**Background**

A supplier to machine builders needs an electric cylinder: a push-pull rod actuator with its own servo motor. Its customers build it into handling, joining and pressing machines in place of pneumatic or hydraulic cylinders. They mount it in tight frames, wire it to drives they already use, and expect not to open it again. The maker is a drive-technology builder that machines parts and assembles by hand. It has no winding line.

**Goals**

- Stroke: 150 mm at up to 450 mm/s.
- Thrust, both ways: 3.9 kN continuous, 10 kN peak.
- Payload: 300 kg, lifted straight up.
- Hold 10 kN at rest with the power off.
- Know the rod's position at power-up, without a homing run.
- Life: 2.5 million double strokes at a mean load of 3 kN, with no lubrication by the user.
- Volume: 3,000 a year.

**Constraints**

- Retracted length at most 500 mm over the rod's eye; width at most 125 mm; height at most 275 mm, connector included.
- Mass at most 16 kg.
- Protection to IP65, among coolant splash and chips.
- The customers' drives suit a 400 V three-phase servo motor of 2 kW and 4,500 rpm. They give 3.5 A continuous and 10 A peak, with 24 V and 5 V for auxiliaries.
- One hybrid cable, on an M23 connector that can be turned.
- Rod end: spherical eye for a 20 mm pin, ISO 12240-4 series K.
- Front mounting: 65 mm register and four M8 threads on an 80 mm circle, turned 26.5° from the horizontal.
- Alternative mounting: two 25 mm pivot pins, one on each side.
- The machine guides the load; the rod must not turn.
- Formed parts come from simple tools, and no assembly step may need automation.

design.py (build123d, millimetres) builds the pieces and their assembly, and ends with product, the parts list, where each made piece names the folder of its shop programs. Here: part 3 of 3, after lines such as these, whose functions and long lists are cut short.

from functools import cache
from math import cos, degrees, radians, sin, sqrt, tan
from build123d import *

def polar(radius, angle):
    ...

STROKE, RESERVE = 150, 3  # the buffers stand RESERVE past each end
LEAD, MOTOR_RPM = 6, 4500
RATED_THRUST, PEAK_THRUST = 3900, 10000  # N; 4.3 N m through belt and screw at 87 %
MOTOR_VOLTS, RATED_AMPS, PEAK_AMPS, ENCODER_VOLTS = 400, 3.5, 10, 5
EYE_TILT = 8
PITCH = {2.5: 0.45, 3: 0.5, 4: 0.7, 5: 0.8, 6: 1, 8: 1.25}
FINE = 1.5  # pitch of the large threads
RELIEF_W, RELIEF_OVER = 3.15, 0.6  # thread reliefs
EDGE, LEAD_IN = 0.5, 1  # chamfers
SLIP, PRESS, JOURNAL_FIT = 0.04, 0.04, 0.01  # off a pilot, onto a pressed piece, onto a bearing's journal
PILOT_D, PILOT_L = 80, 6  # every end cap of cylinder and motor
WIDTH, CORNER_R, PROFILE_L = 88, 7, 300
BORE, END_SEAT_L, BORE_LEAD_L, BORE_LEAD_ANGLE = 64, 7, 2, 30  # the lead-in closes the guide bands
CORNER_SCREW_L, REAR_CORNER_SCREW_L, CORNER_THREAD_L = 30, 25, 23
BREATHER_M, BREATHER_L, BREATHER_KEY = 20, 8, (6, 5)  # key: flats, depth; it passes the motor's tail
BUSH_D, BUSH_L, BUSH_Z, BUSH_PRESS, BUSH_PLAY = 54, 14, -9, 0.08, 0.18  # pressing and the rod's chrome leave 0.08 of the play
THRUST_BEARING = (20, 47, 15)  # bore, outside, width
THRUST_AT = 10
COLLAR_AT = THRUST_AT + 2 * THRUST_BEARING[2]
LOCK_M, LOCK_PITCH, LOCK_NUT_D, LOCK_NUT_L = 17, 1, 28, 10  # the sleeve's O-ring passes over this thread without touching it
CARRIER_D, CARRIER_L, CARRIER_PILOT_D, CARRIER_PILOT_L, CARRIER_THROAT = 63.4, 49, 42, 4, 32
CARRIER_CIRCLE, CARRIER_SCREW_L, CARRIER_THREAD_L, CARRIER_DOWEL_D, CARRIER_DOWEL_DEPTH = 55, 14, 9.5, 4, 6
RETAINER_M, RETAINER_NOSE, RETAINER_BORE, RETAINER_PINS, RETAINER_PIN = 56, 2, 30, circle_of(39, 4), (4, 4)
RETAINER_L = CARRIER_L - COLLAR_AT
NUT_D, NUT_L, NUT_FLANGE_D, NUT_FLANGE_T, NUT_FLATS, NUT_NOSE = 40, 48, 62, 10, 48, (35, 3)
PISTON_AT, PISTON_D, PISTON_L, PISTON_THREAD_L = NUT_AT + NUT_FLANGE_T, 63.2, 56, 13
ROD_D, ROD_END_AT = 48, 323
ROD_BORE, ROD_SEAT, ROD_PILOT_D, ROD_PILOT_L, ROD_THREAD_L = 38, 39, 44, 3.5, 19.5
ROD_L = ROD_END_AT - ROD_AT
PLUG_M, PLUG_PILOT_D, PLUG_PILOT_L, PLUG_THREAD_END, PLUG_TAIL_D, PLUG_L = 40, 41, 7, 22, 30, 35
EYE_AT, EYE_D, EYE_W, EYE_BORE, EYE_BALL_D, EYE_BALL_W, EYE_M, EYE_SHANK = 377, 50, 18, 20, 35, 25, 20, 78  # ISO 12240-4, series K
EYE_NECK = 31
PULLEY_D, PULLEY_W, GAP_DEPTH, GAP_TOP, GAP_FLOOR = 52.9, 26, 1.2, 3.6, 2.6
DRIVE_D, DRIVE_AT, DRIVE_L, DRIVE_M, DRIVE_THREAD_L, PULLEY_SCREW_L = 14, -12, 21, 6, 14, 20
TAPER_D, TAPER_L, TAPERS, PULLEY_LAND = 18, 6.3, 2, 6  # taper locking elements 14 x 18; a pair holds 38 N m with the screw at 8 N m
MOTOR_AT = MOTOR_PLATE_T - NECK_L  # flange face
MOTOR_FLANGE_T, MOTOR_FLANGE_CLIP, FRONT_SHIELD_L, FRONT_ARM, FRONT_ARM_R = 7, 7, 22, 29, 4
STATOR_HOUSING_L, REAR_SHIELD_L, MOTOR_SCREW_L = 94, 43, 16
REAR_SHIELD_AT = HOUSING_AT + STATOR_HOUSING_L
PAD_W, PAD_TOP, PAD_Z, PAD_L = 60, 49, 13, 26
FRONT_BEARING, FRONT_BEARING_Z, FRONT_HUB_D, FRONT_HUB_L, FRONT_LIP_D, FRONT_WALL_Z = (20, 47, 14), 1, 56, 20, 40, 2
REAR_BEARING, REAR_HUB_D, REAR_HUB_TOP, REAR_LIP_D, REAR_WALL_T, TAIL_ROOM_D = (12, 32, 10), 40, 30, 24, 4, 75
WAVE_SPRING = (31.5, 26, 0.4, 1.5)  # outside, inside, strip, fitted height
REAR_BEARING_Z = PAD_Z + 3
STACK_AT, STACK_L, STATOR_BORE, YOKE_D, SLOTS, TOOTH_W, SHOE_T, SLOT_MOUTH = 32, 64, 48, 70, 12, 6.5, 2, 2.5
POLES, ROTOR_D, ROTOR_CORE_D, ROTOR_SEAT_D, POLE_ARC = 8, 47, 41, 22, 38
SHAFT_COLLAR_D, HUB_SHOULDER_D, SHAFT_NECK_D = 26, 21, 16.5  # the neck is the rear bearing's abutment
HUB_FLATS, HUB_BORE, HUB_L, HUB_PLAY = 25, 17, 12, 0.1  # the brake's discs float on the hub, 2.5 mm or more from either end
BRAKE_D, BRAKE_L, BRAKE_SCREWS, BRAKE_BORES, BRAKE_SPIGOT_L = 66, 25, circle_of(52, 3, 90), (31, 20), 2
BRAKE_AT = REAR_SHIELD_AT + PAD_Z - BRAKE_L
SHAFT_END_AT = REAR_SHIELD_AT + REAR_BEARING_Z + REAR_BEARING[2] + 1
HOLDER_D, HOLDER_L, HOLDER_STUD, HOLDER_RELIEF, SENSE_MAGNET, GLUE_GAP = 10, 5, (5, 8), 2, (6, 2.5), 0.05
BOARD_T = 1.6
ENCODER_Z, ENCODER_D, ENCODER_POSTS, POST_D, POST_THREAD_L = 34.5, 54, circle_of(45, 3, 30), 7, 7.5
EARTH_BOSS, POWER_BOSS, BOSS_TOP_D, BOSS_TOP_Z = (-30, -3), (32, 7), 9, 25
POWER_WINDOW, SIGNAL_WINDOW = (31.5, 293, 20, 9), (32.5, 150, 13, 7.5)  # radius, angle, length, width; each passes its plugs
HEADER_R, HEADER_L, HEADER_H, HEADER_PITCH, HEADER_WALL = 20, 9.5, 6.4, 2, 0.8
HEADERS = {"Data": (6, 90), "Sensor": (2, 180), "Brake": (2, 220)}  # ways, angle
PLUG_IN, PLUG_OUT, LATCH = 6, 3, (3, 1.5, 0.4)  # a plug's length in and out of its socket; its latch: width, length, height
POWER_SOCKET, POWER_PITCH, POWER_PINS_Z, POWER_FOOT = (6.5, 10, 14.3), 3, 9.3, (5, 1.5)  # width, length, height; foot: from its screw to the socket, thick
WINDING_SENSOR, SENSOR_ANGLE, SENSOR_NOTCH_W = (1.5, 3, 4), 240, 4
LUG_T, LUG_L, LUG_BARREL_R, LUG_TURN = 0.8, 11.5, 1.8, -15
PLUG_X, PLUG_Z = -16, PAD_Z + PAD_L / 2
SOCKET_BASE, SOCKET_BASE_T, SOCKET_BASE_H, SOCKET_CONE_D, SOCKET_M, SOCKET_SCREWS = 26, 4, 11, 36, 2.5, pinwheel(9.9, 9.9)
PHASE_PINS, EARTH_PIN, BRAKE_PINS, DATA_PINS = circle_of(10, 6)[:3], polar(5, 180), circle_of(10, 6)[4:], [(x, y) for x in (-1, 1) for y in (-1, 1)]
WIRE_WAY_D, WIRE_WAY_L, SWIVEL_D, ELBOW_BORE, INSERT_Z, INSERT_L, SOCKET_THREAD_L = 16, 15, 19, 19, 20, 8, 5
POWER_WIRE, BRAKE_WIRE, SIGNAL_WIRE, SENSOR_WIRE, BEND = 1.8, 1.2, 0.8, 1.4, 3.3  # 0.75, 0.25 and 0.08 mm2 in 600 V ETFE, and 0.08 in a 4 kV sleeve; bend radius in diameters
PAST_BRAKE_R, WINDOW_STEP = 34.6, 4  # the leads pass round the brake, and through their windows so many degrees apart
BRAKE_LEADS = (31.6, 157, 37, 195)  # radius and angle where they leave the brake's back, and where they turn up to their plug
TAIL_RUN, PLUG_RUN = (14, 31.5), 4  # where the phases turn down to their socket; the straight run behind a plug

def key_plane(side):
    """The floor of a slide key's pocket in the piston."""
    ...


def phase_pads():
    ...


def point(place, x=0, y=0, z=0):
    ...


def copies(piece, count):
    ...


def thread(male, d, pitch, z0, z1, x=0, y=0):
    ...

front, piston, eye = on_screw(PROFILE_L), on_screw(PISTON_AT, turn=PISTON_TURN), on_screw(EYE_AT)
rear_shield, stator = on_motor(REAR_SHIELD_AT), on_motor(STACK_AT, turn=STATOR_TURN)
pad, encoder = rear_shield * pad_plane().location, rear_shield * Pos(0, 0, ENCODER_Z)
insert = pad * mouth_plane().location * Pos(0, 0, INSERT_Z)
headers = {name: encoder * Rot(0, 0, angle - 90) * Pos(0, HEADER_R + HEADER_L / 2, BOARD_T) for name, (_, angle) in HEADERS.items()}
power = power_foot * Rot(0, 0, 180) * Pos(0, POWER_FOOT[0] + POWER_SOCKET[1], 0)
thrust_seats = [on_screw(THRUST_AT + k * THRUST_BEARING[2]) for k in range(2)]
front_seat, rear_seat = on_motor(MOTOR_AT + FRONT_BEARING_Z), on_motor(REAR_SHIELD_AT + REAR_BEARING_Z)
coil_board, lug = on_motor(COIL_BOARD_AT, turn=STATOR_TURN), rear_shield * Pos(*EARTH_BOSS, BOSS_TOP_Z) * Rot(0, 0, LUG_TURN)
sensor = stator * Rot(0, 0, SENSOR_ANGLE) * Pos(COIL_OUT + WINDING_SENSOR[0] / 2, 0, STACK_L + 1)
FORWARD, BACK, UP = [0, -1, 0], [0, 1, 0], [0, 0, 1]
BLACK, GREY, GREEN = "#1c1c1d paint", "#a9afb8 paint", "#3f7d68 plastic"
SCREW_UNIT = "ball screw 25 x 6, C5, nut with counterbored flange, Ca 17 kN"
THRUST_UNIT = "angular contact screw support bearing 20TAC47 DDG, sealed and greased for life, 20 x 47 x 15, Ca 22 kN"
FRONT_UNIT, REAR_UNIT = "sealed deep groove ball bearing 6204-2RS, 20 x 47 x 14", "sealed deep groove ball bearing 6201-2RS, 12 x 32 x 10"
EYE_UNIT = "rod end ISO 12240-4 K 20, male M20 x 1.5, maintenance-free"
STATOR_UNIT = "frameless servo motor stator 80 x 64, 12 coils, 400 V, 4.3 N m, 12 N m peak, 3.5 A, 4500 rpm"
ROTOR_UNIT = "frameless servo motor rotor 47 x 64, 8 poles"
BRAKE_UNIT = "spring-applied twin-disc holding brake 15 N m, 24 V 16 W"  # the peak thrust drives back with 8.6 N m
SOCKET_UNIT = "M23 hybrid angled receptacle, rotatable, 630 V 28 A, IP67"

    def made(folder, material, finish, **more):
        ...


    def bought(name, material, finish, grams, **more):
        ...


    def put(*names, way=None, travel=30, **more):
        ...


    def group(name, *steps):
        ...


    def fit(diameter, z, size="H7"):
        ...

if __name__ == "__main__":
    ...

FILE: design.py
    def level(y, z):
        return {"at": [0, y, z], "place": 0.1}

    def held(datum, *features):
        return {"general": "ISO 2768-mK", "datums": [list(datum)], "features": list(features)}

    def direction(place):
        return [round(v, 4) for v in Plane(place).z_dir]

    def lead(d, colour, *corners):
        """A wire that runs straight from corner to corner and bends round each."""
        corners = [Vector(*corner) for corner in corners]
        ways = [(end - start).normalized() for start, end in zip(corners, corners[1:])]
        through = [(corners[0], ways[0])]
        for corner, before, after in zip(corners[1:], ways, ways[1:]):
            reach = max(BEND * d * tan(radians(before.get_angle(after)) / 2), d)
            through += [(corner - before * reach, before), (corner + after * reach, after)]
        through.append((corners[-1], ways[-1]))
        body = lambda at: "swivel" if at.Z > pad.position.Z + SOCKET_BASE_H else "frame"
        return {"d": d, "finish": f"{colour} plastic", "through": [[body(pair[0]), *([round(v, 3) for v in vector] for vector in pair)] for pair in through]}

    def in_tail(x, y, z):
        return point(rear_shield, x, y, z)

    def from_pin(pin, knee_y):
        """From a contact, round the elbow and down the wire way to a height in the tail room."""
        return point(insert, *pin), point(insert, *pin, pin[1] - INSERT_Z), in_tail(PLUG_X + pin[0], knee_y, PLUG_Z - pin[1])

    def to_plug(name, way, run=PLUG_RUN):
        return [point(headers[name], HEADER_PITCH * (way - (HEADERS[name][0] - 1) / 2), y, HEADER_H / 2) for y in (PLUG_OUT + run, PLUG_OUT)]

    # Supply, from the servo inverter in the machine's cabinet through the one M23 connector, whose leads end in a socket, a plug and a lug:
    #   400 V three-phase, 3.5 A rated, 10 A peak, from the inverter's bridge: three 0.75 mm2 leads to the power socket, and three from its plug to the coil board, which stars the coils
    #   protective earth: a 0.75 mm2 lead to its own screw in the rear shield; the shrink fit earths the stator
    #   24 V 0.7 A from the inverter's brake output: two 0.25 mm2 leads to the data plug, across the encoder board, and two from the brake plug to the brake's coil
    #   5 V 0.15 A from the inverter's encoder input, with an RS-485 pair: four leads to the data plug
    #   3.3 V 80 mA from the board's regulator: angle sensor, turn counter, controller, line driver, and by two sleeved leads the Pt1000 in the winding
    # The inverter has the mains fuses, and limits and trips the current of each of these outputs. The turn counter gives it the rod's place at power-up, so its travel limits always hold.
    # The machine's stop button acts on the inverter, which cuts the phases by its safe torque off and lets the brake fall.
    cables, (run_x, run_y), window_angle = [], TAIL_RUN, POWER_WINDOW[1]
    for k, (pin, land, colour) in enumerate(zip(PHASE_PINS, phase_pads(), ("brown", "black", "grey"))):
        contact, knee_y = POWER_PINS_Z + POWER_PITCH * (1 - k), run_y + 2 * (k == 1)
        z, start, end = BOSS_TOP_Z + contact, window_angle + (k - 1) * 360 / SLOTS, window_angle + (k - 1) * WINDOW_STEP
        cables.append(lead(POWER_WIRE, colour, *from_pin(pin, knee_y), in_tail(run_x, knee_y, z), in_tail(POWER_BOSS[0], run_x, z), point(power, 0, -POWER_SOCKET[1], contact)))
        past_brake = [in_tail(*polar(PAST_BRAKE_R, angle), height) for angle, height in ((start, -PILOT_L), ((start + end) / 2, 0), (end, PILOT_L), (end, z))]
        cables.append(lead(POWER_WIRE, colour, point(coil_board, *land, BOARD_T), *past_brake, *[point(power, 0, y, contact) for y in (PLUG_OUT + PLUG_RUN, PLUG_OUT)]))
    cables.append(lead(POWER_WIRE, "green", *from_pin(EARTH_PIN, run_y), point(lug, 0, LUG_L, LUG_BARREL_R)))
    for way, (pin, colour) in enumerate(zip([*BRAKE_PINS, *DATA_PINS], ("orange", "blue", "red", "black", "yellow", "white"))):
        cables.append(lead(BRAKE_WIRE if pin in BRAKE_PINS else SIGNAL_WIRE, colour, *from_pin(pin, run_y - pin[1]), *to_plug("Data", way, 2 * PLUG_RUN - pin[1] / 2)))
    for way, (side, colour) in enumerate(((1, "orange"), (-1, "blue"))):
        (radius, angle, bend_r, bend_angle), z = BRAKE_LEADS, ENCODER_Z - side
        start = polar(radius, angle + side * WINDOW_STEP / 3)
        cables.append(lead(BRAKE_WIRE, colour, in_tail(*start, PAD_Z), in_tail(*start, z), in_tail(*polar(bend_r, bend_angle), z), *to_plug("Brake", way, PLUG_RUN + 2 + side)))
        start = sensor * Pos(0, side * WINDING_SENSOR[1] / 4, WINDING_SENSOR[2])
        rise = REAR_SHIELD_AT + ENCODER_Z + BOARD_T + HEADER_H / 2 - side + start.position.Y
        cables.append(lead(SENSOR_WIRE, "white", point(start), point(start, z=rise), *to_plug("Sensor", way, 2 * PLUG_RUN + 1.5 * side)))

    product = {
        "name": "Servo electric cylinder with parallel motor",
        "yearly": 3000,
        "pieces": {
            "Profile": made("profile", "aluminium 6063-T6", BLACK),
            "Front plate": made("front_plate", "aluminium 6061-T6", "aluminium"),
            "Guide bush": made("guide_bush", "phosphor bronze", "bronze"),
            "Front buffer": made("front_buffer", "TPU", "#8a3324 rubber"),
            "Rear buffer": made("rear_buffer", "TPU", "#8a3324 rubber"),
            "Bearing carrier": made("bearing_carrier", "steel C45", "steel", threads=[thread(False, RETAINER_M, FINE, CARRIER_L, COLLAR_AT + RETAINER_NOSE)]),
            "Bearing retainer": made("bearing_retainer", "steel C45", "steel", threads=[thread(True, RETAINER_M, FINE, RETAINER_NOSE, RETAINER_L)]),
            "Seal sleeve": made("seal_sleeve", "bearing steel 100Cr6", "steel"),
            "Tip guide": made("tip_guide", "acetal (POM)", "white plastic"),
            "Piston": made("piston", "aluminium 7075-T6", "aluminium", threads=[thread(False, ROD_D, FINE, PISTON_L, ROD_SEAT + ROD_PILOT_L - EDGE + RELIEF_W)]),
            "Slide key": made("slide_key", "acetal (POM)", "white plastic"),
            "Piston rod": made("piston_rod", "steel C45", "chrome", threads=[
                thread(True, ROD_D, FINE, ROD_PILOT_L, ROD_THREAD_L), thread(False, PLUG_M, FINE, ROD_L - PLUG_PILOT_L - LEAD_IN, ROD_L - PLUG_THREAD_END)]),
            "Rod end piece": made("rod_end_piece", "stainless steel 303", "stainless steel", threads=[thread(True, PLUG_M, FINE, -PLUG_THREAD_END, -PLUG_PILOT_L - RELIEF_W)]),
            "Belt housing": made("belt_housing", "aluminium A380", GREY),
            "Belt cover": made("belt_cover", "aluminium A380", GREY),
            "Belt cover gasket": made("belt_gasket", "rubber NBR", "#a9afb8 rubber"),
            "Motor plate": made("motor_plate", "aluminium A380", BLACK),
            "Tension eccentric": made("tension_eccentric", "free-cutting steel 11SMnPb30", "steel"),
            "Pulley": made("pulley", "aluminium 6061-T6", "aluminium"),
            "Inner flange": made("inner_flange", "galvanised steel DX51D", "zinc steel"),
            "Outer flange": made("outer_flange", "free-cutting steel 11SMnPb30", "zinc steel"),
            "Front shield": made("front_shield", "aluminium A380", BLACK),
            "Stator housing": made("stator_housing", "aluminium 6063-T6", BLACK),
            "Rear shield": made("rear_shield", "aluminium A380", BLACK),
            "Tail cover": made("tail_cover", "aluminium A380", BLACK),
            "Tail gasket": made("tail_gasket", "rubber NBR", "black rubber"),
            "Motor shaft": made("motor_shaft", "alloy steel 42CrMo4", "steel", threads=[thread(False, 5, PITCH[5], SHAFT_END_AT, SHAFT_END_AT - DRIVE_THREAD_L)]),
            "Brake hub": made("brake_hub", "steel C45", "steel"),
            "Magnet holder": made("magnet_holder", "brass C360", "brass", threads=[thread(True, 5, PITCH[5], -HOLDER_STUD[1], -HOLDER_RELIEF)]),
            "Coil board": made("coil_board", "FR4", "green plastic"),
            "Encoder board": made("encoder_board", "FR4", "green plastic"),

            "Ball screw": bought(SCREW_UNIT, "steel", "steel", 920, threads=[
                thread(True, LOCK_M, LOCK_PITCH, DRIVE_AT, 0), thread(False, DRIVE_M, PITCH[DRIVE_M], DRIVE_AT - DRIVE_L, DRIVE_AT - DRIVE_L + DRIVE_THREAD_L)]),
            "Ball nut": bought(SCREW_UNIT, "steel", "steel", 360),
            "Thrust bearing outer ring": bought(THRUST_UNIT, "steel", "steel", 58),
            "Thrust bearing inner ring": bought(THRUST_UNIT, "steel", "steel", 70),
            "Lock nut": bought("precision lock nut M17 x 1 with locking screw", "steel", "blackened steel", 28, threads=[thread(False, LOCK_M, LOCK_PITCH, 0, LOCK_NUT_L)]),
            "Shaft seal": bought("radial shaft seal 28 x 38 x 7 FKM", "rubber FKM", "brown rubber", 6),
            "Rod seal": bought("rod seal, U-cup 48 x 56 x 6 polyurethane", "TPU", GREEN, 4),
            "Wiper": bought("rod wiper 48 x 56 x 4 / 5.5 polyurethane", "TPU", GREEN, 3),
            "Guide band": bought("guide band 64 x 61 x 8, bronze-filled PTFE, split", "PTFE", "#c8b878 plastic", 7, flexible=True),
            "Pilot O-ring": {"bought": "ORING 76x2", "material": "rubber NBR"},
            "Rod O-ring": {"bought": "ORING 37x2", "material": "rubber NBR"},
            "Sleeve O-ring": {"bought": "ORING 20x1.5", "material": "rubber NBR"},
            "Plate O-ring": bought("O-ring 115 x 1.5 NBR", "rubber NBR", "black rubber", 0.8),
            "Breather plug": bought("breather and fill plug M20 x 1.5 with seal, splash baffle and sintered filter, 100 l/min at 30 mbar", "stainless steel 304", "stainless steel", 22, threads=[thread(True, BREATHER_M, FINE, 0, -BREATHER_L)]),
            "Rod eye": bought(EYE_UNIT, "steel", "zinc steel", 260, threads=[thread(True, EYE_M, FINE, -EYE_SHANK, -EYE_NECK)]),
            "Eye ball": bought(EYE_UNIT, "steel", "chrome", 90),
            "Jam nut": {"bought": "ISO4035 M20x1.5", "finish": "stainless steel"},
            "Toothed belt": bought("timing belt 25 AT5 GEN III / 390, 5 mm pitch, steel cord", "TPU", "black rubber", 33),

            "Locking element": bought("slit taper locking element, shaft clamp 14 x 18 x 6.3", "steel", "steel", 5),
            "Carrier dowel": {"bought": "ISO2338 4x10"},
            "Stator dowel": {"bought": "ISO2338 3x10"},
            "Tip circlip": bought("circlip DIN 471 15 x 1", "spring steel", "blackened steel", 1, flexible=True),
            "Shaft circlip": bought("circlip DIN 471 20 x 1.2", "spring steel", "blackened steel", 1, flexible=True),
            "Bore circlip": bought("circlip DIN 472 47 x 1.75", "spring steel", "blackened steel", 6, flexible=True),
            "Wave spring": bought("bearing preload wave spring 31.5 x 26, free height 3, 100 N", "spring steel", "blackened steel", 1, flexible=True),
            "Front bearing outer ring": bought(FRONT_UNIT, "steel", "steel", 52),
            "Front bearing inner ring": bought(FRONT_UNIT, "steel", "steel", 54),
            "Rear bearing outer ring": bought(REAR_UNIT, "steel", "steel", 20),
            "Rear bearing inner ring": bought(REAR_UNIT, "steel", "steel", 17),
            "Stator core": bought(STATOR_UNIT, "electrical steel M270-35A", "steel", 1050),
            "Stator coil": bought(STATOR_UNIT, "copper", "copper", 33),
            "Rotor core": bought(ROTOR_UNIT, "electrical steel M270-35A", "steel", 410),
            "Rotor magnet": bought(ROTOR_UNIT, "neodymium magnet", "nickel", 20.5),
            "Winding sensor": bought("Pt1000 winding temperature sensor, body and leads with reinforced insulation, 4 kV", "ceramic", "white plastic", 0.06),
            "Brake body": bought(BRAKE_UNIT, "steel", "zinc steel", 450, threads=[thread(False, 4, PITCH[4], BRAKE_L, BRAKE_L - 8, x, y) for x, y in BRAKE_SCREWS]),
            "Brake disc": bought(BRAKE_UNIT, "steel", "blackened steel", 14),
            "Encoder magnet": bought("diametric encoder magnet 6 x 2.5", "neodymium magnet", "nickel", 0.5),
            "Data socket": bought("Molex DuraClik socket 502352-0600, 3 A, 125 C", "PA6", "white plastic", 0.8),
            "Data plug": bought("Molex DuraClik keyed latching plug, 6 ways, 125 C", "PA6", "white plastic", 0.6),
            "Sensor socket": bought("Molex DuraClik socket 502352-0200, 3 A, 125 C", "PA6", "white plastic", 0.4),
            "Sensor plug": bought("Molex DuraClik keyed latching plug, 2 ways, 125 C", "PA6", "white plastic", 0.3),
            "Brake socket": bought("Molex DuraClik socket 502352-0201, black coding, 3 A, 125 C", "PA6", "black plastic", 0.4),
            "Brake plug": bought("Molex DuraClik keyed latching plug, 2 ways, black coding, 125 C", "PA6", "black plastic", 0.3),
            "Power socket": bought("keyed in-line socket with screw foot, 3 ways, 3 mm pitch, 600 V 10 A, 125 C", "PBT-GF30 V0", "black plastic", 1.3),
            "Power plug": bought("keyed latching plug, 3 ways, 3 mm pitch, 600 V 10 A, 125 C", "PA6 V0", "black plastic", 0.6),
            "Earth lug": bought("crimp ring terminal M4, 1 mm2", "copper", "tin", 1),
            "Connector base": bought(SOCKET_UNIT, "zinc", "nickel", 18),
            "Connector elbow": bought(SOCKET_UNIT, "zinc", "nickel", 70),
            "Connector insert": bought(SOCKET_UNIT, "PBT-GF30 V0", "black plastic", 8),
            "Corner screw": {"bought": "ISO4762 M8x30", "finish": "stainless steel"},
            "Rear corner screw": bought("low head cap screw DIN 7984 M8 x 25", "steel", "zinc steel", 12, threads=[thread(True, 8, PITCH[8], 0, -REAR_CORNER_SCREW_L)]),
            "Carrier screw": bought("low head cap screw DIN 7984 M6 x 14", "steel", "zinc steel", 5, threads=[thread(True, 6, PITCH[6], 0, -CARRIER_SCREW_L)]),
            "Nut screw, thread lock": {"bought": "ISO4762 M5x16"},
            "Plate screw": {"bought": "ISO4762 M6x16"},
            "Motor screw": {"bought": "ISO4762 M6x16", "finish": "stainless steel"},
            "Plate washer": {"bought": "ISO7089 M6"},
            "Pulley screw, thread lock": {"bought": "ISO10642 M6x20"},
            "Cover screw": {"bought": "ISO10642 M4x12", "finish": "stainless steel"},
            "Front tie screw": {"bought": "ISO4762 M4x30"},
            "Rear tie screw": {"bought": "ISO4762 M4x30"},
            "Brake screw": {"bought": "ISO4762 M4x10"},
            "Earth screw": {"bought": "ISO4762 M4x10"},
            "Earth washer": {"bought": "DIN137 M4"},
            "Board screw": {"bought": "ISO4762 M3x8"},
            "Socket screw": {"bought": "ISO4762 M3x8"},
            "Connector screw": {"bought": "ISO4762 M2.5x8", "finish": "stainless steel"},
            "Tail screw": {"bought": "ISO7045 M3x8", "finish": "blackened steel"},
        },
        "bodies": {
            "frame": ["Profile-1"],
            "rod": ["Ball nut-1", "Piston-1", *copies("Nut screw, thread lock", 6), *copies("Slide key", 2), *copies("Guide band", 2), "Piston rod-1", "Rod end piece-1", "Rod O-ring-1", "Jam nut-1", "Rod eye-1"],
            "eye ball": ["Eye ball-1"],
            "screw": ["Ball screw-1", *copies("Thrust bearing inner ring", 2), "Seal sleeve-1", "Sleeve O-ring-1", "Lock nut-1", "Tip circlip-1",
                      "Tip guide-1",  # free to turn on its journal
                      "Inner flange-1", "Pulley-1", *copies("Locking element", TAPERS), "Outer flange-1", "Pulley screw, thread lock-1"],
            "rotor": ["Motor shaft-1", "Rotor core-1", *copies("Rotor magnet", POLES), "Front bearing inner ring-1", "Rear bearing inner ring-1", "Shaft circlip-1", "Brake hub-1", *copies("Brake disc", 2),
                      "Magnet holder-1", "Encoder magnet-1", "Inner flange-2", "Pulley-2", *copies("Locking element", 2 * TAPERS)[TAPERS:], "Outer flange-2", "Pulley screw, thread lock-2"],
            "swivel": ["Connector elbow-1", "Connector insert-1"],
        },
        "joins": [
            ["Guide bush-1", "Front plate-1", "press"], ["Front buffer-1", "Front plate-1", "snap"], ["Rear buffer-1", "Bearing retainer-1", "snap"],
            ["Shaft seal-1", "Bearing carrier-1", "press"], ["Carrier dowel-1", "Bearing carrier-1", "press"],
            ["Stator core-1", "Stator housing-1", "press"], ["Stator dowel-1", "Stator core-1", "press"],
            ["Rotor core-1", "Motor shaft-1", "press"], ["Brake hub-1", "Motor shaft-1", "press"],
            *[[f"Locking element-{TAPERS * n + k + 1}", name, "clamp"] for n, shaft in enumerate(("Ball screw-1", "Motor shaft-1")) for name in (shaft, f"Pulley-{n + 1}") for k in range(TAPERS)],
            ["Front bearing inner ring-1", "Motor shaft-1", "press"], ["Rear bearing inner ring-1", "Motor shaft-1", "press"],
            ["Encoder magnet-1", "Magnet holder-1", "glue"], ["Winding sensor-1", f"Stator coil-{SENSOR_ANGLE * SLOTS // 360 + 1}", "glue"],
            *[["Coil board-1", name, "solder"] for name in copies("Stator coil", SLOTS)],
            *[[f"{name} socket-1", "Encoder board-1", "solder"] for name in HEADERS],
            *[[f"{name} plug-1", f"{name} socket-1", "snap"] for name in (*HEADERS, "Power")],
        ],
        "joints": [
            {"name": "stroke", "type": "slide", "on": "frame", "moves": "rod", "at": point(piston), "axis": FORWARD, "range": [-RESERVE, STROKE + RESERVE]},
            {"name": "screw", "type": "hinge", "on": "frame", "moves": "screw", "at": point(thrust_seats[1]), "axis": FORWARD},
            {"name": "motor", "type": "hinge", "on": "frame", "moves": "rotor", "at": point(front_seat), "axis": FORWARD},
            {"name": "eye", "type": "ball", "on": "rod", "moves": "eye ball", "at": point(eye), "axis": [1, 0, 0], "range": {"tilt": [-EYE_TILT, EYE_TILT], "lean": [-EYE_TILT, EYE_TILT], "turn": [-180, 180]}},
            {"name": "connector", "type": "hinge", "on": "frame", "moves": "swivel", "at": point(pad), "axis": UP, "range": [-90, 180], "holds_by": ["Connector elbow-1", "Connector base-1"]},
        ],
        "stops": [{"joint": "stroke", "at": -RESERVE, "between": ["Ball nut-1", "Rear buffer-1"]}, {"joint": "stroke", "at": STROKE + RESERVE, "between": ["Piston-1", "Front buffer-1"]}],
        "couples": [
            {"follows": "screw", "drive": "stroke", "ratio": -360 / LEAD, "between": ["Ball screw-1", "Ball nut-1"], "unit": True},
            {"follows": "motor", "drive": "screw", "between": ["Pulley-2", "Pulley-1"], "belt": "Toothed belt-1"},
        ],
        "drives": [{"joint": "stroke", "by": ["Stator core-1", "Rotor core-1"], "rated": RATED_THRUST, "peak": PEAK_THRUST, "speed": LEAD * MOTOR_RPM / 60, "brake": True}],
        "tools": [{"on": "Rod eye-1", "at": point(eye), "payload_kg": 300}],
        "cables": cables,
        "order": [
            group("screw set",
                  put("Bearing carrier-1"),
                  put("Carrier dowel-1", way=BACK, travel=15),
                  put("Thrust bearing outer ring-1", "Thrust bearing inner ring-1", way=FORWARD, travel=45),
                  put("Thrust bearing outer ring-2", "Thrust bearing inner ring-2", way=FORWARD),
                  put("Bearing retainer-1", way=FORWARD, travel=15),  # this, the rod and its end piece are set in thread lock
                  put("Rear buffer-1", way=FORWARD, travel=10),
                  put("Shaft seal-1", way=BACK, travel=20),
                  put("Pilot O-ring-2", way=BACK, travel=15),
                  group("nut set",
                        put("Ball screw-1", "Ball nut-1"),
                        put("Piston-1", way=FORWARD, travel=220),
                        put(copies("Nut screw, thread lock", 6), way=BACK),
                        put("Tip guide-1", way=FORWARD, travel=20),
                        put("Tip circlip-1", way=FORWARD, travel=10)),
                  put("@nut set", way=FORWARD, travel=100),
                  group("sleeve", put("Seal sleeve-1"), put("Sleeve O-ring-1", way=FORWARD, travel=10)),
                  put("@sleeve", way=BACK, travel=55),
                  put("Lock nut-1", way=BACK, travel=40),
                  put("Piston rod-1", way=FORWARD, travel=180),
                  group("end piece", put("Rod end piece-1"), put("Rod O-ring-1", way=BACK, travel=35)),
                  put("@end piece", way=FORWARD, travel=40),
                  put("Slide key-1", way=direction(piston * key_plane(1).location), travel=10),
                  put("Slide key-2", way=direction(piston * key_plane(-1).location), travel=10),
                  put(copies("Guide band", 2), in_place="opened"),
                  put("Belt housing-1", way=BACK, travel=45),  # on a film of flange sealant
                  put(copies("Carrier screw", 6), way=BACK, travel=50)),
            put("Profile-1"),
            put("@screw set", way=BACK, travel=345),
            put(copies("Rear corner screw", 4), way=BACK, travel=60),
            group("front end",
                  put("Front plate-1"),
                  put("Guide bush-1", way=BACK),
                  put("Rod seal-1", way=FORWARD, travel=20),
                  put("Wiper-1", way=FORWARD, travel=10),
                  put("Front buffer-1", way=BACK, travel=10),
                  put("Pilot O-ring-1", way=BACK, travel=20)),
            put("@front end", way=FORWARD, travel=60),
            put(copies("Corner screw", 4), way=FORWARD, travel=40),
            put("Breather plug-1", way=UP, travel=15),  # after 0.25 l of oil, ISO VG 68, has gone in through its port; the screw dips into it over the whole stroke
            put("Tension eccentric-1", way=FORWARD, travel=20),
            group("motor",
                  put("Stator housing-1"),
                  group("stator",
                        put("Stator core-1", copies("Stator coil", SLOTS)),
                        put("Stator dowel-1", way=FORWARD, travel=15),
                        put("Winding sensor-1", way=FORWARD, travel=15),
                        put("Coil board-1", way=FORWARD, travel=10)),
                  put("@stator", way=BACK, travel=85),  # with its phase leads soldered on and their plug fitted
                  group("rotor set",
                        put("Front shield-1"),
                        put("Front bearing outer ring-1", "Front bearing inner ring-1", way=FORWARD, travel=40),
                        put("Bore circlip-1", way=FORWARD),
                        put("Pilot O-ring-3", way=FORWARD, travel=10),
                        group("shaft",
                              put("Motor shaft-1"),
                              put("Rotor core-1", copies("Rotor magnet", POLES), way=FORWARD, travel=120),
                              put("Brake hub-1", way=FORWARD, travel=45)),
                        put("@shaft", way=FORWARD, travel=80),
                        put("Shaft circlip-1", way=BACK, travel=45)),
                  put("@rotor set", way=BACK, travel=125),
                  put(copies("Front tie screw", 4), way=BACK, travel=45),
                  put("Motor plate-1", way=BACK, travel=45),  # on a film of flange sealant, which seals its screws too
                  put(copies("Motor screw", 4), way=FORWARD, travel=130),
                  put("Brake body-1", copies("Brake disc", 2), way=FORWARD, travel=45),  # on to its hub, in full view
                  put("Rear bearing outer ring-1", "Rear bearing inner ring-1", way=FORWARD, travel=15),
                  group("tail",
                        put("Rear shield-1"),
                        put("Wave spring-1", way=BACK, travel=35),
                        put("Pilot O-ring-4", way=BACK, travel=15)),
                  put("@tail", way=FORWARD, travel=45),  # slides on by hand, after the three plugs have gone through its windows
                  put(copies("Rear tie screw", 4), way=FORWARD, travel=60),
                  put(copies("Brake screw", 3), way=FORWARD, travel=40),
                  put("Connector base-1", "Connector elbow-1", "Connector insert-1", way=UP, travel=10),  # wired beforehand; its socket, plug and lug pass the wire way
                  put(copies("Connector screw", 4)[2:], way=UP, travel=20),
                  *[put(name, path=[[0, 0, 8], [x, 0, 0]]) for name, (x, _) in zip(copies("Connector screw", 2), SOCKET_SCREWS)],  # driven with the elbow swung half round
                  put("Earth lug-1", way=FORWARD),
                  put("Earth washer-1", way=FORWARD),
                  put("Earth screw-1", way=FORWARD),
                  group("power", put("Power socket-1"), put("Power plug-1", way=direction(power * Rot(-90, 0, 0)), travel=8)),
                  put("@power", way=FORWARD),
                  put("Socket screw-1", way=FORWARD),
                  group("holder", put("Magnet holder-1"), put("Encoder magnet-1", way=FORWARD, travel=10)),
                  put("@holder", way=FORWARD),  # set in thread lock
                  group("encoder", put("Encoder board-1"), put([f"{name} socket-1" for name in HEADERS], way=FORWARD, travel=10),
                        *[put(f"{name} plug-1", way=direction(place * Rot(-90, 0, 0)), travel=8) for name, place in headers.items()]),
                  put("@encoder", way=FORWARD, travel=15),
                  put(copies("Board screw", 3), way=FORWARD, travel=20),
                  put("Tail gasket-1", way=FORWARD, travel=10),
                  put("Tail cover-1", way=FORWARD, travel=10),
                  put(copies("Tail screw", 4), way=FORWARD, travel=15)),
            put("Plate O-ring-1", way=FORWARD, travel=10),
            put("@motor", way=FORWARD, travel=45),
            put(copies("Plate washer", 4), way=BACK),
            put(copies("Plate screw", 4), way=BACK, travel=45),
            put(copies("Inner flange", 2), way=BACK),
            put(copies("Pulley", 2), way=BACK),
            *[put(copies("Locking element", 2 * TAPERS)[k::TAPERS], way=BACK) for k in reversed(range(TAPERS))],
            put("Toothed belt-1", way=BACK),
            put(copies("Outer flange", 2), way=BACK, travel=10),
            put(copies("Pulley screw, thread lock", 2), way=BACK, travel=25),
            put("Belt cover gasket-1", way=BACK, travel=10),
            put("Belt cover-1", way=BACK, travel=10),
            put(copies("Cover screw", 8), way=BACK, travel=20),
            group("eye", put("Rod eye-1", "Eye ball-1"), put("Jam nut-1", way=BACK, travel=50)),
            put("@eye", way=FORWARD, travel=45),
        ],
        "show": [{"move": {"stroke": STROKE}, "seconds": 2}, {"move": {"eye.tilt": EYE_TILT}, "seconds": 0.5}, {"move": {"eye.tilt": 0}, "seconds": 0.5},
                 {"move": {"stroke": STROKE / 3}, "seconds": 1}, {"move": {"stroke": STROKE}, "seconds": 1}, {"move": {"stroke": 0}, "seconds": 1.5}],
        "stands": False,
        "mounted": ["Profile-1"],
        "carries": [{"on": ["Rod eye-1"], "newtons": PEAK_THRUST, "way": BACK}],
        "tolerances": {
            "Profile": held((0, WIDTH / 2 - 1, 0), fit(PILOT_D, END_SEAT_L / 2), fit(PILOT_D, PROFILE_L - END_SEAT_L / 2), fit(BORE, PROFILE_L / 2, "H8")),
            "Front plate": held((0, WIDTH / 2 - 1, 0), fit(BUSH_D, BUSH_Z + BUSH_L / 2), fit(PILOT_D - SLIP, -1, "js7")),
            "Guide bush": held((0, BUSH_D / 2 - 1.5, 0), fit(BUSH_D + BUSH_PRESS, BUSH_L / 2, "js7"), fit(ROD_D + BUSH_PLAY, BUSH_L / 2, "JS7")),
            "Piston rod": held((0, ROD_PILOT_D / 2 - 1.5, 0), fit(ROD_D, ROD_L / 2, "h7"), fit(ROD_PILOT_D - SLIP, ROD_PILOT_L / 2, "js7")),
            "Piston": held((0, PISTON_D / 2 - 2, 0), fit(NUT_D + SLIP, ROD_SEAT / 2, "JS7"), fit(ROD_PILOT_D, ROD_SEAT + 1)),
            "Bearing carrier": held((PILOT_D / 2 - 2, 0, 0), fit(THRUST_BEARING[1], THRUST_AT + THRUST_BEARING[2], "H6"), fit(PILOT_D - SLIP, 1, "js7"), fit(CARRIER_PILOT_D - SLIP, -1, "js7")),
            "Pulley": held((0, PULLEY_D / 3, PULLEY_W), fit(DRIVE_D, PULLEY_W - PULLEY_LAND / 2), fit(TAPER_D, PULLEY_W / 2)),
            "Front shield": held((0, WIDTH / 2 - 1, 0), fit(FRONT_BEARING[1], FRONT_BEARING_Z + FRONT_BEARING[2] / 2), fit(PILOT_D - SLIP, -1, "js7"),
                                 fit(PILOT_D - SLIP, FRONT_SHIELD_L + 1, "js7"), level(WIDTH / 2 - 2, FRONT_SHIELD_L), level(FRONT_LIP_D / 2 + 2, FRONT_BEARING_Z)),
            "Stator housing": held((0, WIDTH / 2 - 1, 0), fit(PILOT_D, STATOR_HOUSING_L / 2, [-0.02, 0.01]), fit(PILOT_D, STATOR_HOUSING_L - PILOT_L / 2), level(WIDTH / 2 - 1, STATOR_HOUSING_L)),
            "Rear shield": held((0, WIDTH / 2 - 1, 0), fit(REAR_BEARING[1], REAR_BEARING_Z + REAR_BEARING[2] / 2), fit(PILOT_D - SLIP, -1, "js7"),
                                level(REAR_LIP_D / 2 + 2, REAR_BEARING_Z + REAR_BEARING[2] + WAVE_SPRING[3])),
            "Motor shaft": held((0, SHAFT_COLLAR_D / 2 - 1, MOTOR_AT + FRONT_BEARING_Z + FRONT_BEARING[2]), fit(DRIVE_D - JOURNAL_FIT, DRIVE_AT - 2, "js6"),
                                fit(FRONT_BEARING[0] + JOURNAL_FIT, MOTOR_AT + FRONT_BEARING[2] / 2, "js6"), fit(ROTOR_SEAT_D + PRESS, STACK_AT + STACK_L / 2, "js6"),
                                fit(HUB_BORE + PRESS, BRAKE_AT + HUB_L / 2, "js6"), fit(REAR_BEARING[0] + JOURNAL_FIT, SHAFT_END_AT - REAR_BEARING[2] / 2, "js6"),
                                level(SHAFT_NECK_D / 2 - 1, REAR_SHIELD_AT + REAR_BEARING_Z)),
            "Brake hub": held((0, HUB_FLATS / 2 - 2, 0), fit(HUB_BORE, HUB_L / 2)),
        },
        "spec": {"grams": 14000, "volts": MOTOR_VOLTS, "watts": 2000, "rpm": MOTOR_RPM, "ip": 65,
                 "loads": [{"on": "Rod eye-1", "newtons": PEAK_THRUST, "way": FORWARD, "at": point(eye)}]},
    }
